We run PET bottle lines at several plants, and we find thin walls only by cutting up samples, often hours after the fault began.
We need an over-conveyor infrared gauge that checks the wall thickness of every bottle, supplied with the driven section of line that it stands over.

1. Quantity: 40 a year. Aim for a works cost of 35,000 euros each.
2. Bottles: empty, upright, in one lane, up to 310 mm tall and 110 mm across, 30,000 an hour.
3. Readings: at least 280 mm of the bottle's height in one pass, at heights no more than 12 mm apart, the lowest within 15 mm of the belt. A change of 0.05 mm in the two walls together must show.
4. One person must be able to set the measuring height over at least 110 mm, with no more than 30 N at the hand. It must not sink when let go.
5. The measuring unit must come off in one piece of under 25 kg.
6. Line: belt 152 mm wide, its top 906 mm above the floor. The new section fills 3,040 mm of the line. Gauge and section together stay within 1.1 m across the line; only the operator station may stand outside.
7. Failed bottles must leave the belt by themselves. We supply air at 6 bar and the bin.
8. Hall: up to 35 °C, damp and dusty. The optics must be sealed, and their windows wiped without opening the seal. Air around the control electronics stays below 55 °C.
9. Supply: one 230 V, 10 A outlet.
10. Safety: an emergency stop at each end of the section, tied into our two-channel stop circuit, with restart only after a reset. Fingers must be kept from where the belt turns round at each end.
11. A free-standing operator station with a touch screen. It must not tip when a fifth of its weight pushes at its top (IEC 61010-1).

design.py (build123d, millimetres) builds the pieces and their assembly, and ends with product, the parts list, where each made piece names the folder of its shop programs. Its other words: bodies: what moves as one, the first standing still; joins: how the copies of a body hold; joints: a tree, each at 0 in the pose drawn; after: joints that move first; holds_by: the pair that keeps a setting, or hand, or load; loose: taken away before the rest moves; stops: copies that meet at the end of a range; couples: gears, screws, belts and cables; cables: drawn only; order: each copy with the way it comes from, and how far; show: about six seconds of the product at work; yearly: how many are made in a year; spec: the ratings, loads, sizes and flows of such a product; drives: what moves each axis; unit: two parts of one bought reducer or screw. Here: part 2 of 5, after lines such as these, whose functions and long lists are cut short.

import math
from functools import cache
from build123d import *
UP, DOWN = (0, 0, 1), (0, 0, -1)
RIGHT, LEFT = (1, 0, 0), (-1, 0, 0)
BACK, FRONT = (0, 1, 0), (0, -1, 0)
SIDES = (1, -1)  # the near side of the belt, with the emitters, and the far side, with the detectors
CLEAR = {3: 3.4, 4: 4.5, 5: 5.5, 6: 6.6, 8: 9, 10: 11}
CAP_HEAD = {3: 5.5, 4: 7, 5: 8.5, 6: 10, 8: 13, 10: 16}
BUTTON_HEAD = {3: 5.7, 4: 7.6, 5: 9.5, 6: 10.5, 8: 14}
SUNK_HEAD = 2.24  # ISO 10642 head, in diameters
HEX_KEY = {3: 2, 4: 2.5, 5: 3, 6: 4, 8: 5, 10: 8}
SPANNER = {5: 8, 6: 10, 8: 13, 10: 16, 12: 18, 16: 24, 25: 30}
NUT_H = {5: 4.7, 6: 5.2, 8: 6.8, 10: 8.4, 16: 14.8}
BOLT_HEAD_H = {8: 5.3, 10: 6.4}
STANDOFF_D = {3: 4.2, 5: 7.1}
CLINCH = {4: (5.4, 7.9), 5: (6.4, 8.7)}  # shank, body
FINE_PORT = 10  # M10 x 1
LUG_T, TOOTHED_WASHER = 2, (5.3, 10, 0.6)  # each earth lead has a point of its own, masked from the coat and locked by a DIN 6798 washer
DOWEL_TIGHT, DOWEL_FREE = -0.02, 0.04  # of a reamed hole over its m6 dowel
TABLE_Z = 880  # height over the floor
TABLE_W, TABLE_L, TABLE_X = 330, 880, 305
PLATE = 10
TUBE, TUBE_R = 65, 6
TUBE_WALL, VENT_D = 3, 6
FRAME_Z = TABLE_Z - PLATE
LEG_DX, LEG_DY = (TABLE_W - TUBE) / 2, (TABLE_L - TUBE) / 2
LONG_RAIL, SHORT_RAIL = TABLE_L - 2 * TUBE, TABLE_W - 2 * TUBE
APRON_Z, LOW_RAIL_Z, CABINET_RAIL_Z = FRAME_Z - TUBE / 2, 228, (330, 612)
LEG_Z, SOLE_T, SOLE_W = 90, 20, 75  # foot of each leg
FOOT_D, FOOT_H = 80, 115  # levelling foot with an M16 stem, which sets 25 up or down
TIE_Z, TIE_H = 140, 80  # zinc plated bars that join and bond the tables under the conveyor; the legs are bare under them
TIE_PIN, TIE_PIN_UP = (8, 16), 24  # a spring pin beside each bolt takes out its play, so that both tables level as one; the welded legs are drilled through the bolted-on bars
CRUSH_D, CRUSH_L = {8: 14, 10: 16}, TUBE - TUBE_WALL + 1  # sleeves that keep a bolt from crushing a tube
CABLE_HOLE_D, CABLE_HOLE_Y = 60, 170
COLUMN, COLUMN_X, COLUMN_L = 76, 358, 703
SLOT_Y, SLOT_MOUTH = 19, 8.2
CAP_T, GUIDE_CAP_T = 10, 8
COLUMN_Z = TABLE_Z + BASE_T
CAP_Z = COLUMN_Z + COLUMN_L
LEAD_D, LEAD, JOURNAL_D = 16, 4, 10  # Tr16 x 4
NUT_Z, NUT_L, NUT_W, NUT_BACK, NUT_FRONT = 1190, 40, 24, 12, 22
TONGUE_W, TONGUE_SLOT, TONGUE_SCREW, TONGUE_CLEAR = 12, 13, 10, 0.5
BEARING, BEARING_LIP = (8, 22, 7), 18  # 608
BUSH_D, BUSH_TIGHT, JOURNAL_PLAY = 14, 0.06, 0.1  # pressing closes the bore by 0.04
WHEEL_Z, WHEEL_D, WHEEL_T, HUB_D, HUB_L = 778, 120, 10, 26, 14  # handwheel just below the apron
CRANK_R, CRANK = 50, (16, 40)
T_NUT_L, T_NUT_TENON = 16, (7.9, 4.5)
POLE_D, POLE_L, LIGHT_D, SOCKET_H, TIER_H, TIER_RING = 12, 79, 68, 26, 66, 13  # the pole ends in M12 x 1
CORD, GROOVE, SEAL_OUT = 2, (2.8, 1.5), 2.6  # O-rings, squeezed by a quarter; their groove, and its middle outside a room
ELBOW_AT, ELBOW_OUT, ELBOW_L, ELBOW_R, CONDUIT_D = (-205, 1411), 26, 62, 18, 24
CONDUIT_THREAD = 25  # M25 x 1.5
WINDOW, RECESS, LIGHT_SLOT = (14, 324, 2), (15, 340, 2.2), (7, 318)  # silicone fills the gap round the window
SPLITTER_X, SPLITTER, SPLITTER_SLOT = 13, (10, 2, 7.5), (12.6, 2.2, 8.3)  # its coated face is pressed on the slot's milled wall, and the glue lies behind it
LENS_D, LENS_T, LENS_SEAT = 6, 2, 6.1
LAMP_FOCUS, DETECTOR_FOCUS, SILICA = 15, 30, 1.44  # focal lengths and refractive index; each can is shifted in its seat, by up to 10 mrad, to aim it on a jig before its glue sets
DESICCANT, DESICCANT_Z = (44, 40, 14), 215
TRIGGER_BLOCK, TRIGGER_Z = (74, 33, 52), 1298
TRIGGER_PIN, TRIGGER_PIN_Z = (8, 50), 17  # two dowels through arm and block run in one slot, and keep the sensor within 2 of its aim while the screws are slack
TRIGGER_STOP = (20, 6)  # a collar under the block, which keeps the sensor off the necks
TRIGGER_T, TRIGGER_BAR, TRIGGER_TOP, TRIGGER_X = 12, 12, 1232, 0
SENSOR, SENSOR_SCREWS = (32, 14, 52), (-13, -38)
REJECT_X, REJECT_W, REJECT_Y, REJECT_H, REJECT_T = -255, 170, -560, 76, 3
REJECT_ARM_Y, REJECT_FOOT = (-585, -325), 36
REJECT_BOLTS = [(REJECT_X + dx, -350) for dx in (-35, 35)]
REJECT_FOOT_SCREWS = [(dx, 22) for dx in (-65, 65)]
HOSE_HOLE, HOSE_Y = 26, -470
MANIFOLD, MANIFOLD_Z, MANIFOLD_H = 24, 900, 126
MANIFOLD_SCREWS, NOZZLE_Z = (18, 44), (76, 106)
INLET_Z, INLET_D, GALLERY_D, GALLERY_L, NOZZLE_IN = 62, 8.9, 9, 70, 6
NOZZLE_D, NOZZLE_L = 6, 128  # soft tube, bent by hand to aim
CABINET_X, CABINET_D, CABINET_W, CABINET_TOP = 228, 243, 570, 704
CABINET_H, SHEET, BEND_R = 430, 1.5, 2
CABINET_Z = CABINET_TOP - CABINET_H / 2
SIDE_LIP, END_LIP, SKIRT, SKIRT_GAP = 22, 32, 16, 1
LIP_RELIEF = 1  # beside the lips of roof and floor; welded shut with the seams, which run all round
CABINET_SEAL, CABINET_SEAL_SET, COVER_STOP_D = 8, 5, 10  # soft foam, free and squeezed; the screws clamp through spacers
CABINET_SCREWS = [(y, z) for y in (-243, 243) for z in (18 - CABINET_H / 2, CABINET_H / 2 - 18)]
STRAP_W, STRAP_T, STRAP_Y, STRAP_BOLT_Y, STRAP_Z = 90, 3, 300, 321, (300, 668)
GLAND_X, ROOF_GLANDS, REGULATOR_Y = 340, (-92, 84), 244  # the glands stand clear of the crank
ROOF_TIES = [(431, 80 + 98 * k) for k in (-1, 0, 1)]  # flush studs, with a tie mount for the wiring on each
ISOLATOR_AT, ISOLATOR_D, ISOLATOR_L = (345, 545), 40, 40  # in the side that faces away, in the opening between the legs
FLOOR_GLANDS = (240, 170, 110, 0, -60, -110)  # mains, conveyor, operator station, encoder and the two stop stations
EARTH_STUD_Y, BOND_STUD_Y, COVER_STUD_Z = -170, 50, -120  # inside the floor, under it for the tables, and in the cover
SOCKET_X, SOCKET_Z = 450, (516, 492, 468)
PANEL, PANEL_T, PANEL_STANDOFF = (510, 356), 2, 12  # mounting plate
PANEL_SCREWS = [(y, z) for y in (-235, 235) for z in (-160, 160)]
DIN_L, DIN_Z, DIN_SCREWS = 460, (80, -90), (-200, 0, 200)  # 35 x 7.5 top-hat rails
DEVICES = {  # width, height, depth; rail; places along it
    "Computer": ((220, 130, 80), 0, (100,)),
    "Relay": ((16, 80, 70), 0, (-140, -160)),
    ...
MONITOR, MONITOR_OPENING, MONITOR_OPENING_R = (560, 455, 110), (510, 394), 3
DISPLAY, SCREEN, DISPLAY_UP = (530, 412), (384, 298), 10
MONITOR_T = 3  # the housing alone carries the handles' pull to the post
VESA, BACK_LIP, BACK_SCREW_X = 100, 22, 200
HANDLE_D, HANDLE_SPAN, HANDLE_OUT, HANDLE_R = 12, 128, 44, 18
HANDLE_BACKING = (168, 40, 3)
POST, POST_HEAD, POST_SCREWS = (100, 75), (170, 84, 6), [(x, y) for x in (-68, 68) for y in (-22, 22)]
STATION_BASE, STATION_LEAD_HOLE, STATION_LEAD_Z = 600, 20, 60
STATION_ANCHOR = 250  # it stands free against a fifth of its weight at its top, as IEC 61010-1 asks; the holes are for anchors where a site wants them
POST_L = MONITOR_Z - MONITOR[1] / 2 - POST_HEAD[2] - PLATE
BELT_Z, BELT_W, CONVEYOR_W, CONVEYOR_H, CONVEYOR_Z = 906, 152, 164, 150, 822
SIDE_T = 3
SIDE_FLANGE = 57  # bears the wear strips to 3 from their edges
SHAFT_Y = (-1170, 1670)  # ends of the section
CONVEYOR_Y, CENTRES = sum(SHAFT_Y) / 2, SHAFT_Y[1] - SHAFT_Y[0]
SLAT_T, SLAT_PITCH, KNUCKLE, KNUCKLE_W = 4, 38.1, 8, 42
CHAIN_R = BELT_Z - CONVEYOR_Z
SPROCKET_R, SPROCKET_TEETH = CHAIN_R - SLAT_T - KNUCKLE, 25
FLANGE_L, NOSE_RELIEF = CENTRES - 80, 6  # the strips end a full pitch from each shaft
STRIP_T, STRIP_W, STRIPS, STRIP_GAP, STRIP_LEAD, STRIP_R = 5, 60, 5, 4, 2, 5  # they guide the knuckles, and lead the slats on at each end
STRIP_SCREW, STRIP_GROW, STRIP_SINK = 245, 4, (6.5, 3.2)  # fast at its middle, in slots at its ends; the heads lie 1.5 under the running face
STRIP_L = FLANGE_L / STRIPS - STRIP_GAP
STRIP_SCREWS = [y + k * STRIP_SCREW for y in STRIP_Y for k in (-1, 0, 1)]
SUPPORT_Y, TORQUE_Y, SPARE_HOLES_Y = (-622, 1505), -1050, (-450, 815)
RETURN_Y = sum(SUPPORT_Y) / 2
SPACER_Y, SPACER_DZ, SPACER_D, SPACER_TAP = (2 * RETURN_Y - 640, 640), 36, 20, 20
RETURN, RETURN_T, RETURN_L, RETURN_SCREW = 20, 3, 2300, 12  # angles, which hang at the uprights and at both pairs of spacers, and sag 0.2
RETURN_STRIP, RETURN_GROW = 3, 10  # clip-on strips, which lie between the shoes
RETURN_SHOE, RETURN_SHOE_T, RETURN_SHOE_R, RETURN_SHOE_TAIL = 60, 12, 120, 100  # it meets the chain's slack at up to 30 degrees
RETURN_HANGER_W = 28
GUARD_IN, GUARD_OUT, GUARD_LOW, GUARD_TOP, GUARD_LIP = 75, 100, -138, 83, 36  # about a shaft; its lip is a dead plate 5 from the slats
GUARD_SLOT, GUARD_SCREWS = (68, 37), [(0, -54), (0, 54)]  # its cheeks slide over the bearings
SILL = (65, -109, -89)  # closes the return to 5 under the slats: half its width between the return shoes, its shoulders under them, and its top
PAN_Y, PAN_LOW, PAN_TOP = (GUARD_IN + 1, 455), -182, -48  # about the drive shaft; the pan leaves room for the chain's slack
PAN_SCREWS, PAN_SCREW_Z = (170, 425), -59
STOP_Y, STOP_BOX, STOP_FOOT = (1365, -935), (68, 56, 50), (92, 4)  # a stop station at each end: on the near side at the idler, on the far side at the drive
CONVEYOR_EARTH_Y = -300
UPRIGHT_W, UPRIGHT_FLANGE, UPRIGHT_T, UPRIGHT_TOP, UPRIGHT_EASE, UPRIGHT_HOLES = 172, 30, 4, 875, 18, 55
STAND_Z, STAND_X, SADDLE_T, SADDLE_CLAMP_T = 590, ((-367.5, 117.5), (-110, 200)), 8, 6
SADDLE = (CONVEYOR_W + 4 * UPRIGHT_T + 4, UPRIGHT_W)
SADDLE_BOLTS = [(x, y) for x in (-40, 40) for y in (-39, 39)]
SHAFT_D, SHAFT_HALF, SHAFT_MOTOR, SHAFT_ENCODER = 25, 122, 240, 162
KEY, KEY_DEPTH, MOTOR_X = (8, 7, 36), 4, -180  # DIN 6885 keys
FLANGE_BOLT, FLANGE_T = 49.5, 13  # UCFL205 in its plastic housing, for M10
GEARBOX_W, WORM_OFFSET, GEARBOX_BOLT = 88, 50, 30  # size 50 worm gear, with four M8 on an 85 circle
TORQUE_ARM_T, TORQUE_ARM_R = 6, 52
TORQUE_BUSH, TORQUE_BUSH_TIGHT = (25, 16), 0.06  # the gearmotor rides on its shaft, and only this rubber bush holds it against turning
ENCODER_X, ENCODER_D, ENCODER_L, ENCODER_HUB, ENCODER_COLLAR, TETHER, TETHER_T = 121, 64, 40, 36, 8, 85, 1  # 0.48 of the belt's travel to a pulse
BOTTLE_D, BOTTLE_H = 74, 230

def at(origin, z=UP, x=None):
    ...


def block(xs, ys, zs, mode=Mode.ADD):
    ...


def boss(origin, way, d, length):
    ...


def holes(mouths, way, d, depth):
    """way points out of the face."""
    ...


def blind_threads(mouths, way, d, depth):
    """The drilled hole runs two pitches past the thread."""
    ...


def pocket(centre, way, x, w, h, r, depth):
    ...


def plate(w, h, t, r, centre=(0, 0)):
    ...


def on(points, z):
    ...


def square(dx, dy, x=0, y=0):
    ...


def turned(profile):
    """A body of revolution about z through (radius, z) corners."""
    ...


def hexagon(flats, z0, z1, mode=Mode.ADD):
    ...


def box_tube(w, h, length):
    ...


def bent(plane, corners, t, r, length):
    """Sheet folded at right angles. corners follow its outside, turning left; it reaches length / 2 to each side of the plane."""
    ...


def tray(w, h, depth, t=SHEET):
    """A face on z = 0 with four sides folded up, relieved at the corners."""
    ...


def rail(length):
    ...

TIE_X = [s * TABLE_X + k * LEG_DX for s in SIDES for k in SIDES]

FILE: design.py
TRIGGER_ARM_HOLES = {8: [(s * SLOT_Y, 0) for s in SIDES], 4: [(TRIGGER_X - COLUMN_X, TRIGGER_TOP - TRIGGER_Z + z) for z in SENSOR_SCREWS]}  # by screw: the clamp's and the sensor's


@cache
def make_trigger_arm():
    """The origin lies between its two clamp screws."""
    x, top, wide, high = TRIGGER_X - COLUMN_X, TRIGGER_TOP - TRIGGER_Z, 30, TRIGGER_BLOCK[2] / 2
    half, under, low = SENSOR[0] / 2, top - TRIGGER_BAR, top - SENSOR[2]
    with BuildPart() as p:
        with BuildSketch() as s:
            Polygon((wide, -high), (wide, high), (-wide, high), (-wide, top), (x - half, top), (x - half, low), (x + half, low), (x + half, under), (0, under), (0, -high), align=None)
            fillet(s.vertices(), 5)
        extrude(amount=TRIGGER_T)
        for d, spots in TRIGGER_ARM_HOLES.items():
            holes(on(spots, TRIGGER_T), UP, CLEAR[d], TRIGGER_T)
        holes([(-SLOT_Y, s * TRIGGER_PIN_Z, TRIGGER_T) for s in SIDES], UP, TRIGGER_PIN[0] + DOWEL_FREE, TRIGGER_T)
    return p.part


@cache
def make_reject_arm():
    with BuildPart() as p:
        plate(REJECT_W, REJECT_ARM_Y[1] - REJECT_ARM_Y[0], PLATE, 6, (0, sum(REJECT_ARM_Y) / 2 - REJECT_Y))
        holes([(x - REJECT_X, y - REJECT_Y, PLATE) for x, y in REJECT_BOLTS], UP, CLEAR[8], PLATE)
        holes(on(REJECT_FOOT_SCREWS, PLATE), UP, 6, PLATE)
        holes([(0, HOSE_Y - REJECT_Y, PLATE)], UP, HOSE_HOLE, PLATE)
    return p.part


@cache
def make_reject_bracket():
    with BuildPart() as p:
        bent(Plane.YZ, [(0, REJECT_H), (0, 0), (REJECT_FOOT, 0)], REJECT_T, REJECT_T, REJECT_W)
        holes(on(REJECT_FOOT_SCREWS, REJECT_T), UP, CLEAR[6], REJECT_T)
        holes([(0, 0, MANIFOLD_Z - TABLE_Z - PLATE + z) for z in MANIFOLD_SCREWS], FRONT, CLEAR[5], REJECT_T)
    return p.part


@cache
def make_manifold():
    half = MANIFOLD / 2
    with BuildPart() as p:
        block((-half, half), (-half, half), (0, MANIFOLD_H))
        holes([(0, 0, MANIFOLD_H)], UP, GALLERY_D, GALLERY_L)
        holes([(0, 0, MANIFOLD_H)], UP, FINE_PORT, 10)
        holes([(0, half, INLET_Z)], BACK, FINE_PORT, half - 2.5)
        holes([(0, half, INLET_Z)], BACK, INLET_D, half)
        holes([(half, 0, z) for z in NOZZLE_Z], RIGHT, NOZZLE_D + 0.1, NOZZLE_IN)
        holes([(half, 0, z) for z in NOZZLE_Z], RIGHT, NOZZLE_D - 2, half)
        blind_threads([(0, -half, z) for z in MANIFOLD_SCREWS], FRONT, 5, 11)
    return p.part


@cache
def make_nozzle():
    with BuildPart() as p:
        boss((0, 0, 0), UP, NOZZLE_D, NOZZLE_L)
        holes([(0, 0, 0)], DOWN, NOZZLE_D - 2, NOZZLE_L)
    return p.part


# Cabinet

@cache
def make_cabinet_body():
    """Back and sides; z = 0 is the outside of the back, y runs up."""
    w, lip = CABINET_W / 2, CABINET_W / 2 - SIDE_LIP
    with BuildPart() as p:
        bent(Plane.XZ, [(-lip, CABINET_D), (-w, CABINET_D), (-w, 0), (w, 0), (w, CABINET_D), (lip, CABINET_D)], SHEET, BEND_R, CABINET_H - 2 * SHEET)
        holes(on(PANEL_SCREWS, SHEET), UP, STANDOFF_D[5], SHEET)
        holes([(-w, z - CABINET_Z, SOCKET_X - CABINET_X) for z in SOCKET_Z], LEFT, 12.5, SHEET)
        holes([(w, ISOLATOR_AT[1] - CABINET_Z, ISOLATOR_AT[0] - CABINET_X)], RIGHT, ISOLATOR_D + 0.5, SHEET)
    return p.part


def cabinet_end(cutouts):
    """z = 0 is the outside, x runs from the back to the lip."""
    relief, lip = SHEET + BEND_R + 1, CABINET_W - 2 * SIDE_LIP - 1
    bent(Plane.XZ, [(0, 0), (CABINET_D, 0), (CABINET_D, END_LIP)], SHEET, BEND_R, lip)
    with BuildSketch(mode=Mode.PRIVATE) as s:  # its corners run on to the front, over the body's lips
        RectangleRounded(CABINET_D, CABINET_W, SHEET + BEND_R, align=(Align.MIN, Align.CENTER))
        with Locations((CABINET_D, 0)):
            Rectangle(2 * relief, lip + 2 * LIP_RELIEF, mode=Mode.SUBTRACT)
    extrude(s.sketch, SHEET)
    holes([(CABINET_D, y, CABINET_H / 2 - z) for y, z in CABINET_SCREWS if z > 0], RIGHT, CLINCH[5][0], SHEET)
    for y, d in cutouts:
        holes([(GLAND_X - CABINET_X, y, SHEET)], UP, d, SHEET)


@cache
def make_cabinet_roof():
    with BuildPart() as p:
        cabinet_end([(-y, CONDUIT_THREAD + 0.5) for y in ROOF_GLANDS] + [(-REGULATOR_Y, 12.5)])
        holes([(x - CABINET_X, -y, SHEET) for x, y in ROOF_TIES], UP, 3, SHEET)
    return p.part


@cache
def make_cabinet_floor():
    with BuildPart() as p:
        cabinet_end([(y, 16.5) for y in FLOOR_GLANDS] + [(EARTH_STUD_Y, 5), (BOND_STUD_Y, 5)])
    return p.part


@cache
def make_cabinet_cover():
    grow = 2 * (SKIRT_GAP + SHEET)
    with BuildPart() as p:
        tray(CABINET_W + grow, CABINET_H + grow, SKIRT)
        holes(on(CABINET_SCREWS, SHEET), UP, CLEAR[5], SHEET)
        holes([(EARTH_STUD_Y, -COVER_STUD_Z, SHEET)], UP, 5, SHEET)
    return p.part


@cache
def make_cabinet_seal():
    with BuildPart() as p:
        plate(CABINET_W - 8, CABINET_H - 8, CABINET_SEAL, 4)
        pocket((0, 0, CABINET_SEAL), UP, RIGHT, CABINET_W - 2 * SIDE_LIP, CABINET_H - 2 * END_LIP, 4, CABINET_SEAL)
        holes(on(CABINET_SCREWS, CABINET_SEAL), UP, COVER_STOP_D, CABINET_SEAL)
    return p.part


STRAP_HOLES = [(STRAP_BOLT_Y - STRAP_Y, z - STRAP_Z[0]) for z in CABINET_RAIL_Z]


@cache
def make_cabinet_strap():
    with BuildPart() as p:
        plate(STRAP_W, STRAP_Z[1] - STRAP_Z[0], STRAP_T, 5, (0, (STRAP_Z[1] - STRAP_Z[0]) / 2))
        holes(on(STRAP_HOLES, STRAP_T), UP, CLEAR[8], STRAP_T)
    return p.part


@cache
def make_mounting_plate():
    with BuildPart() as p:
        plate(*PANEL, PANEL_T, 5)
        holes(on(PANEL_SCREWS, PANEL_T), UP, CLEAR[5], PANEL_T)
        holes([(y, z, PANEL_T) for y in DIN_SCREWS for z in DIN_Z], UP, CLINCH[4][0], PANEL_T)
    return p.part


# Operator station

@cache
def make_station_base():
    with BuildPart() as p:
        plate(STATION_BASE, STATION_BASE, PLATE, 25)
        holes(on(square(STATION_ANCHOR, STATION_ANCHOR), PLATE), UP, CLEAR[10], PLATE)
    return p.part


@cache
def make_post():
    with BuildPart() as p:
        box_tube(*POST, POST_L)
        holes([(0, POST[1] / 2, STATION_LEAD_Z - PLATE)], BACK, STATION_LEAD_HOLE, TUBE_WALL)
    return p.part


@cache
def make_post_head():
    with BuildPart() as p:
        plate(*POST_HEAD, 6)
        holes(on(POST_SCREWS, POST_HEAD[2]), UP, CLEAR[5], POST_HEAD[2])
        holes([(0, 0, POST_HEAD[2])], UP, STATION_LEAD_HOLE + 4, POST_HEAD[2])
    return p.part


BACK_SCREW_Z = MONITOR[2] - 13


@cache
def make_monitor_housing():
    """z = 0 is its face, y runs down."""
    w, h, d = MONITOR
    with BuildPart() as p:
        tray(w, h, d, MONITOR_T)
        pocket((0, -DISPLAY_UP, MONITOR_T), UP, RIGHT, *MONITOR_OPENING, MONITOR_OPENING_R, MONITOR_T)
        for s in SIDES:
            holes([(s * w / 2, k * HANDLE_SPAN / 2, d / 2) for k in SIDES], (s, 0, 0), CLEAR[6], MONITOR_T)
            holes([(k * BACK_SCREW_X, s * h / 2, BACK_SCREW_Z) for k in SIDES], (0, s, 0), CLEAR[4], MONITOR_T)
        holes([(x, h / 2, d / 2 + y) for x, y in POST_SCREWS], BACK, CLINCH[5][0], MONITOR_T)
        holes([(0, h / 2, d / 2)], BACK, STATION_LEAD_HOLE, MONITOR_T)
    return p.part


@cache
def make_monitor_back():
    h = MONITOR[1] / 2 - MONITOR_T
    with BuildPart() as p:
        bent(Plane.YZ, [(-h, BACK_LIP), (-h, 0), (h, 0), (h, BACK_LIP)], SHEET, BEND_R, MONITOR[0] - 2 * MONITOR_T - 1)
        holes(on(square(VESA / 2, VESA / 2, 0, DISPLAY_UP), SHEET), UP, CLEAR[4], SHEET)  # VESA 100
        for s in SIDES:
            holes([(k * BACK_SCREW_X, s * h, MONITOR[2] - BACK_SCREW_Z) for k in SIDES], (0, s, 0), CLINCH[4][0], SHEET)
    return p.part


@cache
def make_handle():
    half = HANDLE_SPAN / 2
    with BuildPart() as p:
        with BuildLine(Plane.XZ) as path:
            FilletPolyline((-half, 0), (-half, HANDLE_OUT), (half, HANDLE_OUT), (half, 0), radius=HANDLE_R)
        with BuildSketch(Plane((-half, 0, 0))):
            Circle(HANDLE_D / 2)
        sweep(path=path.line)
        blind_threads([(s * half, 0, 0) for s in SIDES], DOWN, 6, 12)
    return p.part


@cache
def make_handle_backing():
    with BuildPart() as p:
        plate(*HANDLE_BACKING, 5)
        holes([(s * HANDLE_SPAN / 2, 0, HANDLE_BACKING[2]) for s in SIDES], UP, CLEAR[6], HANDLE_BACKING[2])
    return p.part


# Conveyor

SPACERS = [(y, CONVEYOR_Z + s * SPACER_DZ) for y in SPACER_Y + SUPPORT_Y for s in SIDES] + [(TORQUE_Y, CONVEYOR_Z)]
SPACER_L = CONVEYOR_W - 2 * SIDE_T
STRIP_X = (CONVEYOR_W - STRIP_W) / 2
RETURN_Z = CONVEYOR_Z - CHAIN_R - RETURN_STRIP  # the rails' top
RETURN_SCREW_Z = RETURN_Z - RETURN_SCREW
RETURN_DROP = CONVEYOR_Z - SPACER_DZ - RETURN_SCREW_Z
SADDLE_Z = STAND_Z + SADDLE_T


@cache
def make_conveyor_side():
    """A channel whose web ends in round noses, 5 inside the chain, which keep fingers from the sprockets; z = 0 is its outside."""
    h = CONVEYOR_H / 2
    with BuildPart() as p:
        bent(Plane.YZ, [(-h, SIDE_FLANGE), (-h, 0), (h, 0), (h, SIDE_FLANGE)], SIDE_T, SIDE_T, FLANGE_L)
        with BuildSketch():
            SlotCenterToCenter(CENTRES, CONVEYOR_H)
            with Locations((0, -h), (0, h)):
                Rectangle(FLANGE_L + 2 * NOSE_RELIEF, 6 * SIDE_T, mode=Mode.SUBTRACT)
        extrude(amount=SIDE_T)
        for ys, d in ((SPARE_HOLES_Y, CLEAR[6]), (STOP_Y, 6)):
            holes([(y - CONVEYOR_Y, s * SPACER_DZ, SIDE_T) for y in ys for s in SIDES], UP, d, SIDE_T)
        holes([(s * (CENTRES / 2 + u), v, SIDE_T) for s in SIDES for u, v in GUARD_SCREWS], UP, 5, SIDE_T)
        holes([(SHAFT_Y[0] + u - CONVEYOR_Y, s * PAN_SCREW_Z, SIDE_T) for u in PAN_SCREWS for s in SIDES], UP, 5, SIDE_T)  # one pattern for both sides
        holes([(y - CONVEYOR_Y, 0, SIDE_T) for y in (SHAFT_Y[0] + TETHER, CONVEYOR_EARTH_Y)], UP, 5, SIDE_T)
        holes([(y - CONVEYOR_Y, z - CONVEYOR_Z, SIDE_T) for y, z in SPACERS], UP, CLEAR[8], SIDE_T)
        holes([(s * CENTRES / 2, 0, SIDE_T) for s in SIDES], UP, SHAFT_D + 10, SIDE_T)
        holes([(s * CENTRES / 2 + k * FLANGE_BOLT, 0, SIDE_T) for s in SIDES for k in SIDES], UP, CLEAR[10], SIDE_T)
        for s in SIDES:
            holes([(x, s * h, STRIP_W / 2) for x in STRIP_SCREWS], (0, s, 0), 3, SIDE_T)
    return p.part


STRIP_SLOTS = [((s * STRIP_SCREW, 0, z), UP, RIGHT, d + STRIP_GROW, d, d / 2, depth)
               for d, z, depth in ((STRIP_SINK[0], STRIP_T, STRIP_SINK[1]), (CLEAR[3], STRIP_T - STRIP_SINK[1], STRIP_T - STRIP_SINK[1])) for s in SIDES]


@cache
def make_wear_strip():
    with BuildPart() as p:
        plate(STRIP_L, STRIP_W, STRIP_T, STRIP_R)
        with BuildSketch(Plane.XZ):
            Polygon((STRIP_L / 2, STRIP_T - STRIP_LEAD), (STRIP_L / 2, STRIP_T), (STRIP_L / 2 - STRIP_LEAD, STRIP_T), align=None)
            mirror(about=Plane.YZ)
        extrude(amount=STRIP_W / 2, both=True, mode=Mode.SUBTRACT)
        holes([(0, 0, STRIP_T)], UP, *STRIP_SINK)
        holes([(0, 0, STRIP_T)], UP, CLEAR[3], STRIP_T)
        for slot in STRIP_SLOTS:
            pocket(*slot)
    return p.part


@cache
def make_return_rail():
    """An angle with its heel on the x axis; y runs down and z inward."""
    with BuildPart() as p:
        with BuildSketch(Plane.YZ):
            Polygon((0, 0), (RETURN, 0), (RETURN, RETURN_T), (RETURN_T, RETURN_T), (RETURN_T, RETURN), (0, RETURN), align=None)
        extrude(amount=RETURN_L / 2, both=True)
        holes([(y - RETURN_Y, RETURN_SCREW, 0) for y in SPACER_Y + SUPPORT_Y], DOWN, CLEAR[6], RETURN_T)
    return p.part


@cache
def make_return_shoe():
    """The origin is the heel at the rail's end, y runs down. Its tail lies under the rail, on the upright's screw."""
    top, nose = -RETURN_STRIP, RETURN_T + RETURN_SHOE
    low = top + RETURN_SHOE_R - math.sqrt(RETURN_SHOE_R ** 2 - RETURN_SHOE ** 2)
    with BuildPart() as p:
        with BuildSketch() as s:
            with BuildLine():
                Polyline((nose, low), (nose, RETURN), (-RETURN_SHOE_TAIL, RETURN), (-RETURN_SHOE_TAIL, RETURN_T), (RETURN_T, RETURN_T), (RETURN_T, top))
                RadiusArc((RETURN_T, top), (nose, low), -RETURN_SHOE_R)
            make_face()
            fillet(s.vertices().sort_by_distance((RETURN_T, RETURN_T, 0))[0], RETURN_T)
        extrude(amount=RETURN_SHOE_T)
        holes([(SUPPORT_Y[1] - RETURN_Y - RETURN_L / 2, RETURN_SCREW, RETURN_SHOE_T)], UP, CLEAR[6], RETURN_SHOE_T)
    return p.part


@cache
def make_return_hanger():
    with BuildPart() as p:
        plate(RETURN_DROP + RETURN_HANGER_W, RETURN_HANGER_W, UPRIGHT_T, 5, (RETURN_DROP / 2, 0))
        holes([(0, 0, UPRIGHT_T)], UP, CLEAR[8], UPRIGHT_T)
        holes([(RETURN_DROP, 0, UPRIGHT_T)], UP, CLEAR[6], UPRIGHT_T)
    return p.part


@cache
def make_guard_wrap():
    """z = 0 is its end wall; y runs up from the shaft."""
    with BuildPart() as p:
        bent(Plane.YZ, [(GUARD_LOW, GUARD_OUT + GUARD_IN), (GUARD_LOW, 0), (GUARD_TOP, 0), (GUARD_TOP, GUARD_OUT - GUARD_LIP)], SHEET, BEND_R, CONVEYOR_W)
    return p.part


@cache
def make_guard_cheek():
    """The origin lies on the shaft; x runs toward the conveyor's end."""
    u, v = GUARD_SLOT
    with BuildPart() as p:
        with BuildSketch() as s:
            Polygon((-GUARD_IN, GUARD_LOW), (GUARD_OUT, GUARD_LOW), (GUARD_OUT, GUARD_TOP), (-GUARD_IN, GUARD_TOP), (-GUARD_IN, v), (u, v), (u, -v), (-GUARD_IN, -v), align=None)
            fillet(s.vertices(), SHEET + BEND_R)
        extrude(amount=SHEET)
        holes(on(GUARD_SCREWS, SHEET), UP, CLEAR[5], SHEET)
    return p.part


@cache
def make_guard_sill():
    """It stands on the idler guard's floor; y runs up."""
    w, (half, shoulder, top), floor = CONVEYOR_W / 2, SILL, GUARD_LOW + SHEET
    with BuildPart() as p:
        with BuildSketch():
            Polygon((-w, 0), (w, 0), (w, shoulder - floor), (half, shoulder - floor), (half, top - floor), (-half, top - floor), (-half, shoulder - floor), (-w, shoulder - floor), align=None)
        extrude(amount=SHEET)
    return p.part


@cache
def make_return_pan():
    """z = 0 is its underside; y runs from the drive guard to the return shoes."""
    w, length, deep = CONVEYOR_W + 2 * SHEET, PAN_Y[1] - PAN_Y[0], PAN_TOP - PAN_LOW
    near_guard, near_shoes = (-length / 2, 2 * SHEET - length / 2), (length / 2 - 2 * SHEET, length / 2)
    half, shoulder, top = SILL
    with BuildPart() as p:
        tray(w, length, deep)
        block((-w / 2, w / 2), near_guard, (GUARD_LOW - PAN_LOW, deep), Mode.SUBTRACT)
        block((-w / 2, w / 2), near_shoes, (top - PAN_LOW, deep), Mode.SUBTRACT)
        for s in SIDES:
            block((s * half, s * w / 2), near_shoes, (shoulder - PAN_LOW, deep), Mode.SUBTRACT)
            holes([(s * w / 2, u - sum(PAN_Y) / 2, PAN_SCREW_Z - PAN_LOW) for u in PAN_SCREWS], (s, 0, 0), CLEAR[5], SHEET)
    return p.part


@cache
def make_frame_spacer():
    with BuildPart() as p:
        boss((0, 0, 0), UP, SPACER_D, SPACER_L)
        blind_threads([(0, 0, 0)], DOWN, 8, SPACER_TAP)
        blind_threads([(0, 0, SPACER_L)], UP, 8, SPACER_TAP)
    return p.part


@cache
def make_upright():
    """A channel; z = 0 lies on the conveyor's side, y runs up from the saddle."""
    w, high, bend = UPRIGHT_W / 2, UPRIGHT_TOP - SADDLE_Z, 2 * UPRIGHT_T + 2
    with BuildPart() as p:
        bent(Plane.XZ.offset(-high / 2), [(-w, UPRIGHT_FLANGE), (-w, 0), (w, 0), (w, UPRIGHT_FLANGE)], UPRIGHT_T, UPRIGHT_T, high)
        with BuildSketch(Plane.YZ):
            Polygon((high, bend), (high, UPRIGHT_FLANGE), (high - UPRIGHT_EASE, UPRIGHT_FLANGE), align=None)
            Polygon((0, bend), (UPRIGHT_EASE, UPRIGHT_FLANGE), (0, UPRIGHT_FLANGE), align=None)
        extrude(amount=w, both=True, mode=Mode.SUBTRACT)
        holes([(0, CONVEYOR_Z + s * SPACER_DZ - SADDLE_Z, UPRIGHT_T) for s in SIDES], UP, CLEAR[8], UPRIGHT_T)
        holes(on(square(UPRIGHT_HOLES, SPACER_DZ, 0, CONVEYOR_Z - SADDLE_Z), UPRIGHT_T), UP, CLEAR[6], UPRIGHT_T)
        holes([(0, RETURN_SCREW_Z - SADDLE_Z, UPRIGHT_T)], UP, CLEAR[6], UPRIGHT_T)  # holds the return rail
    return p.part


@cache
def make_saddle():
    with BuildPart() as p:
        plate(*SADDLE, SADDLE_T, 6)
        holes(on(SADDLE_BOLTS, SADDLE_T), UP, 8, SADDLE_T)
    return p.part


@cache
def make_saddle_clamp():
    with BuildPart() as p:
        plate(*(2 * v + 26 for v in SADDLE_BOLTS[-1]), SADDLE_CLAMP_T, 6)
        holes(on(SADDLE_BOLTS, SADDLE_CLAMP_T), UP, CLEAR[8], SADDLE_CLAMP_T)
    return p.part


STAND_BEAMS = [near - far - TUBE for far, near in STAND_X]


@cache
def make_stand_leg():
    with BuildPart() as p:
        box_tube(TUBE, TUBE, STAND_Z - PLATE - LEG_Z)
    return p.part


@cache
def make_stand_beam():
    with BuildPart() as p:
        rail(STAND_BEAMS[0])
    return p.part


@cache
def make_rear_beam():
    with BuildPart() as p:
        rail(STAND_BEAMS[1])
    return p.part


TORQUE_REACH = TORQUE_Y - SHAFT_Y[0]


@cache
def make_torque_arm():
    """The origin lies on the drive shaft."""
    t, end = TORQUE_ARM_T, TORQUE_REACH + TORQUE_BUSH[0]
    with BuildPart() as p:
        plate(TORQUE_ARM_R + end, 2 * TORQUE_ARM_R, t, 12, ((end - TORQUE_ARM_R) / 2, 0))
        holes([(0, 0, t)], UP, 2 * SHAFT_D, t)
        holes(on(square(GEARBOX_BOLT, GEARBOX_BOLT), t), UP, CLEAR[8], t)
        holes([(TORQUE_REACH, 0, t)], UP, TORQUE_BUSH[0] - TORQUE_BUSH_TIGHT, t)
    return p.part


def shaft(far, near, keys):
    """Bright bar along z, with its keyways toward +x."""
    r = SHAFT_D / 2
    turned([(0, -far), (r - 1, -far), (r, 1 - far), (r, near - 1), (r - 1, near), (0, near)])
    for z in keys:
        pocket((r, 0, z), RIGHT, UP, KEY[2], KEY[0], KEY[0] / 2, KEY_DEPTH)


@cache
def make_drive_shaft():
    with BuildPart() as p:
        shaft(SHAFT_MOTOR, SHAFT_ENCODER, (0, MOTOR_X))
    return p.part


@cache
def make_idler_shaft():
    with BuildPart() as p:
        shaft(SHAFT_HALF, SHAFT_HALF, (0,))
    return p.part


# Standard parts

def shank(d, length):
    turned([(0, 0), (d / 2, 0), (d / 2, 0.1 * d - length), (0.4 * d, -length), (0, -length)])


@cache
def make_cap_screw(d, length):
    r = CAP_HEAD[d] / 2
    with BuildPart() as p:
        shank(d, length)
        turned([(0, 0), (r, 0), (r, 0.9 * d), (r - 0.1 * d, d), (0, d)])
        hexagon(0.8 * d, 0.45 * d, d, Mode.SUBTRACT)
    return p.part


@cache
def make_button_screw(d, length):
    r, high = BUTTON_HEAD[d] / 2, 0.55 * d
    with BuildPart() as p:
        shank(d, length)
        with BuildSketch(Plane.XZ):
            with BuildLine():
                Polyline((0.4 * d, high), (0, high), (0, 0), (r, 0), (r, 0.15 * high))
                ThreePointArc((r, 0.15 * high), (0.75 * r, 0.68 * high), (0.4 * d, high))
            make_face()
        revolve(axis=Axis.Z)
        hexagon(HEX_KEY[d], 0.3 * high, high, Mode.SUBTRACT)
    return p.part


@cache
def make_sunk_screw(d, length):
    with BuildPart() as p:
        shank(d, length)
        turned([(0, 0), (SUNK_HEAD * d / 2, 0), (d / 2, -(SUNK_HEAD - 1) * d / 2), (0, -(SUNK_HEAD - 1) * d / 2)])
        hexagon(HEX_KEY[d], -0.45 * d, 0, Mode.SUBTRACT)
    return p.part


@cache
def make_hex_bolt(d, length):
    with BuildPart() as p:
        shank(d, length)
        hexagon(SPANNER[d], 0, BOLT_HEAD_H[d])
    return p.part


@cache
def make_set_screw(d, length):
    with BuildPart() as p:
        shank(d, length)
        hexagon(d / 2, -0.6 * d, 0, Mode.SUBTRACT)
    return p.part


@cache
def make_nut(d, high=None, flats=None):
    high = high or NUT_H[d]
    with BuildPart() as p:
        hexagon(flats or SPANNER[d], 0, high)
        holes([(0, 0, 0)], DOWN, d, high)
    return p.part


@cache
def make_lock_nut(d):
    r, top = 0.47 * SPANNER[d], NUT_H[d] + 0.3 * d
    with BuildPart() as p:
        turned([(0, 0), (r, 0), (r, NUT_H[d] + 0.5), (0.4 * SPANNER[d], top), (0, top)])
        hexagon(SPANNER[d], 0.1 * d, NUT_H[d])
        holes([(0, 0, 0)], DOWN, d, top)
    return p.part


@cache
def make_ring(bore, d, length):
    """Washers, spacers, bearing rings and tapped standoffs."""
    with BuildPart() as p:
        boss((0, 0, 0), UP, d, length)
        holes([(0, 0, 0)], DOWN, bore, length)
    return p.part


@cache
def make_pin(d, length):
    """Dowels and clinch studs."""
    r, ease = d / 2, d / 10
    with BuildPart() as p:
        turned([(0, 0), (r - ease, 0), (r, ease), (r, length - ease), (r - ease, length), (0, length)])
    return p.part


@cache
def make_clinch_nut(d):
    with BuildPart() as p:
        turned([(d / 2, -0.9), (CLINCH[d][0] / 2, -0.9), (CLINCH[d][0] / 2, 0), (CLINCH[d][1] / 2, 0), (CLINCH[d][1] / 2, 2), (d / 2, 2)])
    return p.part


@cache
def make_o_ring(bore, cord):
    with BuildPart() as p:
        Torus((bore + cord) / 2, cord / 2)
    return p.part


@cache
def make_cover_seal(w, h, r):
    """A large O-ring, as it lies in its groove."""
    with BuildPart() as p:
        with BuildSketch(mode=Mode.PRIVATE) as way:
            RectangleRounded(w, h, r)
        path = way.sketch.wire()
        with BuildSketch(Plane(path @ 0, z_dir=path % 0)):
            Circle(CORD / 2)
        sweep(path=path)
    return p.part


@cache
def make_t_nut(tenon):
    """z = 0 bears on the slot's lips."""
    with BuildPart() as p:
        with BuildSketch(Plane.YZ):
            Polygon((-7.2, 0), (-7.2, -4.6), (-4.8, -7), (4.8, -7), (7.2, -4.6), (7.2, 0), align=None)
        extrude(amount=T_NUT_L / 2, both=True)
        block((-T_NUT_L / 2, T_NUT_L / 2), (-T_NUT_TENON[0] / 2, T_NUT_TENON[0] / 2), (0, tenon))
        holes([(0, 0, tenon)], UP, 8, 7 + tenon)
    return p.part


@cache
def make_key():
    with BuildPart() as p:
        with BuildSketch():
            SlotOverall(KEY[2] - 0.2, KEY[0])
        extrude(amount=KEY[1])
    return p.part


@cache
def make_levelling_foot():
    with BuildPart() as p:
        turned([(0, 0), (FOOT_D / 2, 0), (FOOT_D / 2, 6), (14, 18), (8, 20), (8, FOOT_H), (0, FOOT_H)])
        hexagon(19, 18, 28)
    return p.part


@cache
def make_gland():
    with BuildPart() as p:
        turned([(0, -8), (8, -8), (8, 0), (7.6, 0), (7.6, 5.5), (10.6, 5.5), (10.6, 19), (7.6, 25), (0, 25)])
        hexagon(19, 0, 3.5)
        holes([(0, 0, 25)], UP, 9, 33)
    return p.part


# Bought units

LEAD_TOP = CAP_Z + CAP_T + 11

@cache
def make_lead_screw():
    """z = 0 is the top of the column's foot. Its trapezoidal thread is drawn plain."""
    low, seat, r = WHEEL_Z - COLUMN_Z, COLUMN_L + CAP_T - BEARING[2], (JOURNAL_D - JOURNAL_PLAY) / 2
    with BuildPart() as p:
        turned([(0, low), (r - 0.5, low), (r, low + 0.5), (r, 2), (LEAD_D / 2, 2), (LEAD_D / 2, COLUMN_L - 2), (5.5, COLUMN_L - 2), (5.5, seat),
                (BEARING[0] / 2, seat), (BEARING[0] / 2, LEAD_TOP - COLUMN_Z), (0, LEAD_TOP - COLUMN_Z)])
        block((-r, -4), (-r, r), (low + WHEEL_T, low + WHEEL_T + HUB_L), Mode.SUBTRACT)  # flat for the handwheel's set screw
    return p.part


@cache
def make_lead_nut():
    with BuildPart() as p:
        block((-NUT_FRONT, NUT_BACK), (-NUT_W / 2, NUT_W / 2), (-NUT_L / 2, NUT_L / 2))
        holes([(0, 0, NUT_L / 2)], UP, LEAD_D + 0.1, NUT_L)
        holes([(-NUT_FRONT, 0, s * TONGUE_SCREW) for s in SIDES], LEFT, 4, 13)
    return p.part


@cache
def make_crank_handle():
    r, length = CRANK[0] / 2, CRANK[1]
    with BuildPart() as p:
        shank(6, WHEEL_T - 1)
        turned([(0, 0), (r - 2, 0), (r - 2, 6), (r, 14), (r, length - 2), (r - 2, length), (0, length)])
    return p.part


@cache
def make_tie_mount():
    with BuildPart() as p:
        boss((0, 0, 0), UP, 10, 12)
        holes([(0, 0, 0)], DOWN, 3, 7.5)
        block((-5, 5), (-2, 2), (8.5, 10.5), Mode.SUBTRACT)
    return p.part


TIER_Z = [POLE_L + SOCKET_H + k * (TIER_H + TIER_RING) for k in range(3)]


@cache
def make_light_body():
    """Pole, socket, core and the rings between the lenses."""
    with BuildPart() as p:
        boss((0, 0, -POLE_D), UP, POLE_D, POLE_L + POLE_D)
        boss((0, 0, POLE_L), UP, LIGHT_D, SOCKET_H)
        for z in TIER_Z:
            boss((0, 0, z), UP, 30, TIER_H)
            boss((0, 0, z + TIER_H), UP, LIGHT_D, TIER_RING)
        holes([(0, 0, -POLE_D)], DOWN, 5, POLE_L + POLE_D)
    return p.part


@cache
def make_light_lens():
    with BuildPart() as p:
        turned([(LIGHT_D / 2 - 3, 0), (LIGHT_D / 2, 0), (LIGHT_D / 2, TIER_H), (LIGHT_D / 2 - 3, TIER_H)])
    return p.part


@cache
def make_window():
    with BuildPart() as p:
        Box(WINDOW[1], WINDOW[0], WINDOW[2], align=(Align.CENTER, Align.CENTER, Align.MIN))
    return p.part


@cache
def make_lens(focus):
    top, r = LENS_T - 0.1, focus * (SILICA - 1)
    rim = (LENS_D / 2, top - r + math.sqrt(r ** 2 - LENS_D ** 2 / 4))
    with BuildPart() as p:
        with BuildSketch(Plane.XZ):
            with BuildLine():
                Polyline((0, top), (0, 0), (LENS_D / 2, 0), rim)
                RadiusArc(rim, (0, top), -r)
            make_face()
        revolve(axis=Axis.Z)
    return p.part


@cache
def make_splitter():
    with BuildPart() as p:
        Box(*SPLITTER, align=(Align.CENTER, Align.CENTER, Align.MIN))
    return p.part


@cache
def make_desiccant():
    with BuildPart() as p:
        plate(*DESICCANT, 4)
        holes([(0, 0, 0)], DOWN, CLEAR[3], DESICCANT[2])
    return p.part


@cache
def make_elbow():
    """The conduit leaves along +x; a seal in its thread closes on the power lead."""
    with BuildPart() as p:
        with BuildLine(Plane.XZ) as path:
            FilletPolyline((0, -12), (0, ELBOW_OUT), (ELBOW_L, ELBOW_OUT), radius=ELBOW_R)
        with BuildSketch(Plane.XY.offset(-12)):
            Circle(CONDUIT_THREAD / 2)
        sweep(path=path.line)
        hexagon(SPANNER[25], 0, 6)
        boss((30, 0, ELBOW_OUT), RIGHT, 29, ELBOW_L - 30)
        with BuildSketch(Plane((40, 0, ELBOW_OUT), z_dir=RIGHT)):
            RegularPolygon(17, 6, major_radius=False)
        extrude(amount=16)
        with BuildSketch(Plane.XY.offset(-12)):
            Circle(9)
        sweep(path=path.line, mode=Mode.SUBTRACT)
        boss((0, 0, -12), UP, 20, 6)
        holes([(0, 0, -12)], DOWN, 5.6, 6)
    return p.part


@cache
def make_roof_fitting(*bores):
    with BuildPart() as p:
        turned([(0, -10), (CONDUIT_THREAD / 2, -10), (CONDUIT_THREAD / 2, 0), (14, 0), (14, 8), (16, 8), (16, 26), (14, 30), (0, 30)])
        hexagon(SPANNER[25], 0, 6)
        for x, y, d in bores:
            holes([(x, y, 30)], UP, d + 0.2, 40)
    return p.part


@cache
def make_data_plug():
    """An M12 socket with its angled plug."""
    with BuildPart() as p:
        boss((0, 0, -10), UP, 12, 10)
        boss((0, 0, 0), UP, 16, 18)
        boss((0, 0, 11), RIGHT, 12, 26)
    return p.part


@cache
def make_service_socket():
    with BuildPart() as p:
        turned([(0, -10), (6, -10), (6, 0), (8.5, 0), (8.5, 3), (7, 5), (0, 5)])
    return p.part


@cache
def make_isolator():
    """z = 0 lies on the cabinet's side; the terminals are at the inner end."""
    with BuildPart() as p:
        plate(64, 64, 8, 6)
        boss((0, 0, 8), UP, 46, 8)
        block((-5, 5), (-22, 22), (16, 32))
        boss((0, 0, 0), DOWN, ISOLATOR_D, ISOLATOR_L)
    return p.part


@cache
def make_grommet(hole, bore, wall):
    r, nose = hole / 2, -wall - 6
    with BuildPart() as p:
        turned([(bore / 2, nose), (r - 0.5, nose), (r + 0.8, -wall), (r, -wall), (r, 0), (r + 3, 0), (r + 3, 2), (bore / 2, 2)])
    return p.part


@cache
def make_earth_lug():
    with BuildPart() as p:
        boss((0, 0, 0), UP, 14, LUG_T)
        block((0, 22), (-3.5, 3.5), (0, LUG_T))
        boss((11, 0, 3.5), RIGHT, 6, 13)
        holes([(0, 0, 0)], DOWN, 5.3, LUG_T)
    return p.part


@cache
def make_trigger_sensor():
    """It looks down; z = 0 is its top, y = 0 lies on the arm."""
    w, d, h = SENSOR
    with BuildPart() as p:
        block((-w / 2, w / 2), (-d, 0), (-h, 0))
        fillet(p.edges().filter_by(Axis.Y), 3)
        holes([(0, -d / 2, -h)], DOWN, 10, 1)
        holes([(0, 0, z) for z in SENSOR_SCREWS], BACK, 4, 10)
    return p.part


@cache
def make_valve():
    """z runs from the manifold to the hose; the coil hangs along +x."""
    with BuildPart() as p:
        boss((0, 0, -7), UP, FINE_PORT, 7)
        block((-11, 11), (-11, 11), (0, 30))
        block((11, 42), (-11, 11), (3, 27))
        boss((0, 0, 30), UP, 12, 8)
        holes([(0, 0, 38)], UP, 4, 45)
    return p.part


@cache
def make_port_plug():
    with BuildPart() as p:
        shank(FINE_PORT, 8)
        hexagon(14, 0, 5)
    return p.part


@cache
def make_regulator():
    """Air comes in at +x and leaves at -x."""
    with BuildPart() as p:
        turned([(0, -10), (6, -10), (6, 0), (17, 0), (17, 30), (11, 36), (11, 44), (14, 44), (14, 60), (0, 60)])
        boss((-26, 0, 16), RIGHT, 14, 52)
    return p.part


@cache
def make_din_rail():
    with BuildPart() as p:
        with BuildSketch(Plane.YZ):
            half = [(13.5, 0), (13.5, 6.5), (17.5, 6.5), (17.5, 7.5), (12.5, 7.5), (12.5, 1)]
            Polygon(half + [(-y, z) for y, z in reversed(half)], align=None)
        extrude(amount=DIN_L / 2, both=True)
        holes([(y, 0, 1) for y in DIN_SCREWS], UP, CLEAR[4], 1)
    return p.part


@cache
def make_device(name):
    """A case with a foot that clips over the rail, and a step for each row of terminals."""
    w, h, d = DEVICES[name][0]
    with BuildPart() as p:
        block((-w / 2, w / 2), (-h / 2, h / 2), (3, d - 12))
        block((-w / 2, w / 2), (12 - h / 2, h / 2 - 12), (3, d))
        block((-w / 2, w / 2), (-16.9, 16.9), (3, 6.5), Mode.SUBTRACT)
        block((-w / 2, w / 2), (-17.5, 17.5), (6.5, 7.5), Mode.SUBTRACT)
        with Locations(*[(0, s * (h / 2 - 6), d - 12) for s in SIDES]):
            with GridLocations(8, 1, min(int(w // 8), 10), 1):
                Cylinder(2, 6, mode=Mode.SUBTRACT)
    return p.part


DISPLAY_BODY, DISPLAY_D = (400, 300), MONITOR[2] - MONITOR_T - SHEET


@cache
def make_display():
    """z = 0 is its face."""
    with BuildPart() as p:
        plate(*DISPLAY, 30, 4)
        plate(*DISPLAY_BODY, DISPLAY_D, 10)
        block((-SCREEN[0] / 2, SCREEN[0] / 2), (-SCREEN[1] / 2, SCREEN[1] / 2), (0, 4), Mode.SUBTRACT)
        holes(on(square(VESA / 2, VESA / 2), DISPLAY_D), UP, 4, 10)
    return p.part


@cache
def make_screen():
    with BuildPart() as p:
        Box(*SCREEN, 3, align=(Align.CENTER, Align.CENTER, Align.MIN))
    return p.part


@cache
def make_chain():
    """162 links, whose slack hangs behind the drive, so that it needs no take-up; drawn as one taut band."""
    slats = int(CENTRES / SLAT_PITCH)
    with BuildPart() as p:
        with BuildSketch(Plane.YZ):
            SlotCenterToCenter(CENTRES, 2 * CHAIN_R)
            SlotCenterToCenter(CENTRES, 2 * (CHAIN_R - SLAT_T), mode=Mode.SUBTRACT)
            with GridLocations(SLAT_PITCH, 2 * CHAIN_R, slats, 2):
                Rectangle(1.5, 2, mode=Mode.SUBTRACT)
        extrude(amount=BELT_W / 2, both=True)
        with BuildSketch(Plane.YZ):
            SlotCenterToCenter(CENTRES, 2 * (CHAIN_R - SLAT_T / 2))
            SlotCenterToCenter(CENTRES, 2 * SPROCKET_R, mode=Mode.SUBTRACT)
        extrude(amount=KNUCKLE_W / 2, both=True)
    return p.part


@cache
def make_return_strip():
    """A J that clips over the rail's inner edge; its axes are the rail's."""
    t, under = RETURN_STRIP, RETURN_T + 2
    with BuildPart() as p:
        with BuildSketch(Plane.YZ):
            Polygon((0, 1), (0, RETURN), (RETURN_T, RETURN), (RETURN_T, RETURN - 4), (under, RETURN - 4), (under, RETURN + t), (-t, RETURN + t), (-t, 1), align=None)
        extrude(amount=RETURN_L / 2 + RETURN_T - RETURN_GROW / 2, both=True)
    return p.part


@cache
def make_stop_box():
    """z = 0 lies on the conveyor's side; the reset button is beside the stop, and the lead leaves at +x."""
    w, h, d = STOP_BOX
    with BuildPart() as p:
        plate(w, STOP_FOOT[0], STOP_FOOT[1], 6)
        plate(w, h, d, 6)
        boss((w / 2 - 11, 0, d), UP, 14, 5)
        boss((w / 2, 0, d / 2), RIGHT, 16, 14)
        holes([(0, s * SPACER_DZ, STOP_FOOT[1]) for s in SIDES], UP, CLEAR[6], STOP_FOOT[1])
    return p.part


@cache
def make_stop_button():
    with BuildPart() as p:
        turned([(0, 0), (14, 0), (14, 8), (10, 8), (10, 16), (20, 18), (20, 24), (14, 28), (0, 30)])
    return p.part


@cache
def make_encoder():
    """Its spring tether reaches along +x, and its lead leaves at -y."""
    with BuildPart() as p:
        boss((0, 0, ENCODER_COLLAR), UP, ENCODER_D, ENCODER_L - ENCODER_COLLAR)
        block((0, TETHER + 8), (-8, 8), (ENCODER_COLLAR, ENCODER_COLLAR + TETHER_T))
        boss((0, 0, ENCODER_L - 14), FRONT, 14, ENCODER_D / 2 + 12)
        holes([(0, 0, ENCODER_L)], UP, ENCODER_HUB + 0.1, ENCODER_L)
        holes([(TETHER, 0, ENCODER_L)], UP, CLEAR[5], ENCODER_L)
    return p.part


@cache
def make_encoder_hub():
    with BuildPart() as p:
        boss((0, 0, 0), UP, ENCODER_HUB, ENCODER_L)
        holes([(0, 0, 0)], DOWN, SHAFT_D + 0.02, ENCODER_L)
        holes([(0, ENCODER_HUB / 2, ENCODER_COLLAR / 2)], BACK, 4, ENCODER_HUB / 2)
    return p.part


def keyed_bore(z0, z1):
    holes([(0, 0, z1)], UP, SHAFT_D + 0.04, z1 - z0)
    block((0, SHAFT_D / 2 - KEY_DEPTH + KEY[1] + 0.3), (-KEY[0] / 2 - 0.01, KEY[0] / 2 + 0.01), (z0, z1), Mode.SUBTRACT)


SPROCKET_HUB, SPROCKET_SCREW_Z = 50, 29


@cache
def make_sprocket():
    with BuildPart() as p:
        with BuildSketch():
            Circle(SPROCKET_R)
            with PolarLocations(SPROCKET_R, SPROCKET_TEETH):
                Circle(5, mode=Mode.SUBTRACT)
        extrude(amount=KNUCKLE_W / 2, both=True)
        boss((0, 0, 0), UP, SPROCKET_HUB, SPROCKET_SCREW_Z + 8)
        keyed_bore(-KNUCKLE_W / 2, SPROCKET_SCREW_Z + 8)
        holes([(0, SPROCKET_HUB / 2, SPROCKET_SCREW_Z)], BACK, 6, SPROCKET_HUB / 2)
    return p.part


RING_D, RING_SCREW_Z = 38, 31


@cache
def make_flange_housing():
    with BuildPart() as p:
        with BuildSketch():
            Polygon([(x, s * y) for s in SIDES for x, y in ((s * (FLANGE_BOLT + 15), 9), (s * 14, 31), (-s * 14, 31), (-s * (FLANGE_BOLT + 15), 9))], align=None)
        extrude(amount=FLANGE_T)
        boss((0, 0, 0), UP, 68, 26)
        holes([(0, 0, 26)], UP, RING_D + 0.1, 26)
        holes([(s * FLANGE_BOLT, 0, FLANGE_T) for s in SIDES], UP, CLEAR[10], FLANGE_T)
    return p.part


@cache
def make_flange_ring():
    with BuildPart() as p:
        boss((0, 0, 2), UP, RING_D, 34)
        holes([(0, 0, 36)], UP, SHAFT_D + 0.02, 34)
        holes([(0, RING_D / 2, RING_SCREW_Z)], BACK, 6, RING_D / 2)
    return p.part


MOTOR_BOX_Z, OUTPUT_SCREW_Z = -250, -51


@cache
def make_gearmotor():
    """The origin lies on the shaft; the motor hangs below, inside the section's end."""
    half = GEARBOX_W / 2
    with BuildPart() as p:
        block((-half, half), (-60, 84), (-70, 60))
        fillet(p.edges().filter_by(Axis.X), 14)
        boss((0, WORM_OFFSET, -60), DOWN, 64, 50)
        boss((0, WORM_OFFSET, -110), DOWN, 138, 210)
        block((-105, -60), (WORM_OFFSET - 40, WORM_OFFSET + 40), (MOTOR_BOX_Z, MOTOR_BOX_Z + 80))
        holes([(half, y, z) for y, z in square(GEARBOX_BOLT, GEARBOX_BOLT)], RIGHT, 8, 13)
        holes([(half, 0, 0)], RIGHT, 40.1, GEARBOX_W)
    return p.part


@cache
def make_gearmotor_output():
    with BuildPart() as p:
        boss((0, 0, OUTPUT_SCREW_Z - 7), UP, 40, GEARBOX_W / 2 + 9 - OUTPUT_SCREW_Z)
        keyed_bore(OUTPUT_SCREW_Z - 7, GEARBOX_W / 2 + 2)
        holes([(0, 20, OUTPUT_SCREW_Z)], BACK, 6, 20)
    return p.part


@cache
def make_bottle():
    """A 20 oz bottle with five feet and a 28 mm neck."""
    r, wall, neck = BOTTLE_D / 2, 0.8, 13.7
    with BuildPart() as p:
        for inset, mode in ((0, Mode.ADD), (wall, Mode.SUBTRACT)):
            floor, w, n = 16 if inset else 0, r - inset, neck - 3.5 * inset
            with BuildSketch(Plane.XZ):
                with BuildLine():
                    Line((0, floor), (w - 11, floor))
                    RadiusArc((w - 11, floor), (w, floor + 11), -11)
                    Polyline((w, floor + 11), (w, 48), (w - 1.5, 52), (w - 1.5, 142), (w, 146), (w, 156))
                    ThreePointArc((w, 156), (w - 7, 183), (n, 203 - inset))
                    Polyline((n, 203 - inset), (n, BOTTLE_H), (0, BOTTLE_H), (0, floor))
                make_face()
            revolve(axis=Axis.Z, mode=mode)
        turned([(neck - 1, 208), (16.5, 208), (16.5, 210), (neck - 1, 211)])
        with BuildSketch(Plane.YZ, mode=Mode.PRIVATE) as valley:
            Polygon((-7, 0), (7, 0), (2, 14), (-2, 14), align=None)
        with PolarLocations(0, 5):
            add(Solid.extrude(valley.sketch.face(), (r, 0, 0)), mode=Mode.SUBTRACT)
    return p.part


# Where each copy stands, what joins it, and the step that puts it there. Set screws, and all screws in the head and the conveyor, go in with threadlocker.

PLACES, JOINS = {}, []


def place(name, origins, z=UP, x=None):
    """Stands a copy at each origin and gives their names."""
    row = PLACES.setdefault(name, [])
    row += [at(o, z, x) for o in origins]
    return [f"{name}-{k + 1}" for k in range(len(row) - len(origins), len(row))]


def put(copies, way=None, travel=None, **more):
    return {"put": copies, **({"from": list(way), "travel": travel} if way else {}), **more}


def fasten(name, origins, way, travel, x=None):
    """Screws, nuts and the like, which come along their own axis."""
    return put(place(name, origins, way, x), way, travel)


def reach_in(name, origins, way, travel, out, x=None):
    """A nut or lug that comes in through an opening before it goes on along its axis."""
    return put(place(name, origins, way, x), path=[[v * travel for v in way], *map(list, out)])


def group(name, steps, way=None, travel=None, **more):
    return [{"group": name, "steps": steps}, put(["@" + name], way, travel, **more)]


def join(kind, these, those):
    """Pairs two rows of copies; a single copy meets all of the other row."""
    JOINS.extend([a, b, kind] for a, b in zip(these, those * len(these) if len(those) == 1 else those))


def pressed(name, origins, way, travel, host, x=None):
    copies = place(name, origins, way, x)
    join("press", copies, host)
    return put(copies, way, travel)


def grommets(name, origins, way, host):
    copies = place(name, origins, way)
    join("snap", copies, host)
    return put(copies, way, 25)


def earth_point(origin, way, x, host, out=None, sheet=SHEET):
    """A clinch stud through sheet, with its lug, washer and nut; out leads them in from an opening."""
    along = lambda d: [tuple(Vector(origin) + Vector(way) * d)]
    fit = lambda name, d, x=None: reach_in(name, along(d), way, 45, out, x) if out else fasten(name, along(d), way, 25, x)
    return [pressed("Earth stud", [origin], way, 25, host), fit("Earth lug", sheet, x), fit("Earth washer", sheet + LUG_T), fit("Earth nut", sheet + LUG_T + TOOTHED_WASHER[2])]


def earth_screw(origin, way, x):
    along = lambda d: [tuple(Vector(origin) + Vector(way) * d)]
    return [fasten("Earth lug", [origin], way, 20, x), fasten("Earth washer", along(LUG_T), way, 20), fasten("Earth screw", along(LUG_T + TOOTHED_WASHER[2]), way, 20)]


def feet(name, spots):
    steps = [put(place("Levelling foot", on(spots, 0))), fasten("Foot nut", on(spots, LEG_Z - SOLE_T - NUT_H[16]), UP, 80)]
    return group(name + " feet", steps, DOWN, 60)


def leg_ends(spots, legs, cap, sole, top):
    caps, soles = place(cap, on(spots, top - PLATE)), place(sole, on(spots, LEG_Z - SOLE_T))
    join("weld", caps, legs)
    join("weld", soles, legs)
    return [put(caps, UP, 30), put(soles, DOWN, 30)]


def table(s):
    name, spots = "near table" if s > 0 else "far table", square(LEG_DX, LEG_DY, s * TABLE_X)
    legs = [place("Leg", [(x, y, LEG_Z)], UP, RIGHT if y > 0 else LEFT)[0] for x, y in spots]
    steps = [put(legs)]  # all seams are MIG welds
    for k, way in enumerate((LEFT, RIGHT)):
        x, carries = spots[2 * k][0], s > 0 and k == 0
        rails = place("Long rail", [(x, -LONG_RAIL / 2, z) for z in (APRON_Z, LOW_RAIL_Z)], BACK, LEFT)
        if carries:
            rails += place("Cabinet rail", [(x, -LONG_RAIL / 2, z) for z in CABINET_RAIL_Z], BACK, LEFT)
        for leg in legs[2 * k:2 * k + 2]:
            join("weld", rails, [leg])
        steps.append(put(rails, way, 100))
    for k, way in enumerate((FRONT, BACK)):
        rails = place("Short rail", [(s * TABLE_X - SHORT_RAIL / 2, spots[k][1], z) for z in (APRON_Z, LOW_RAIL_Z)], RIGHT, BACK)
        for leg in legs[k::2]:
            join("weld", rails, [leg])
        steps.append(put(rails, way, 100))
    steps += leg_ends(spots, legs, "Leg cap", "Sole plate", FRAME_Z) + feet(name, spots)
    top = place("Near top" if s > 0 else "Far top", [(s * TABLE_X, 0, FRAME_Z)], UP, (s, 0, 0))
    steps += [put(top, UP, 50), fasten("Top screw", on(spots, TABLE_Z), UP, 40)]
    if s > 0:
        steps.append(grommets("Table grommet", [(COLUMN_X, k * CABLE_HOLE_Y, TABLE_Z) for k in SIDES], UP, top))
    return group(name, steps, (s, 0, 0), 400)


def ties():
    steps = []
    for s in SIDES:
        way, y = (0, s, 0), s * TABLE_L / 2
        bar = place("Tie bar", [(0, y, TIE_Z)], way, (-s, 0, 0))
        steps += [put(bar, way, 50), fasten("Tie bolt", [(x, y + s * PLATE, TIE_Z) for x in TIE_X], way, 110),
                  fasten("Tie sleeve", [(x, y - s * TUBE_WALL, TIE_Z) for x in TIE_X], (0, -s, 0), 90),
                  fasten("Tie nut", [(x, y - s * (TUBE_WALL + CRUSH_L), TIE_Z) for x in TIE_X], (0, -s, 0), 30),
                  pressed("Tie pin", [(x, y + s * (PLATE - TIE_PIN[1]), TIE_Z + TIE_PIN_UP) for x in TIE_X], way, 25, bar), *earth_screw((TABLE_X, y, TIE_Z), (0, -s, 0), UP)]
    return steps


TRIGGER_STOP_AT = (COLUMN_X + SLOT_Y, TRIGGER_Z - (TRIGGER_BLOCK[2] + TRIGGER_STOP[0]) / 2)
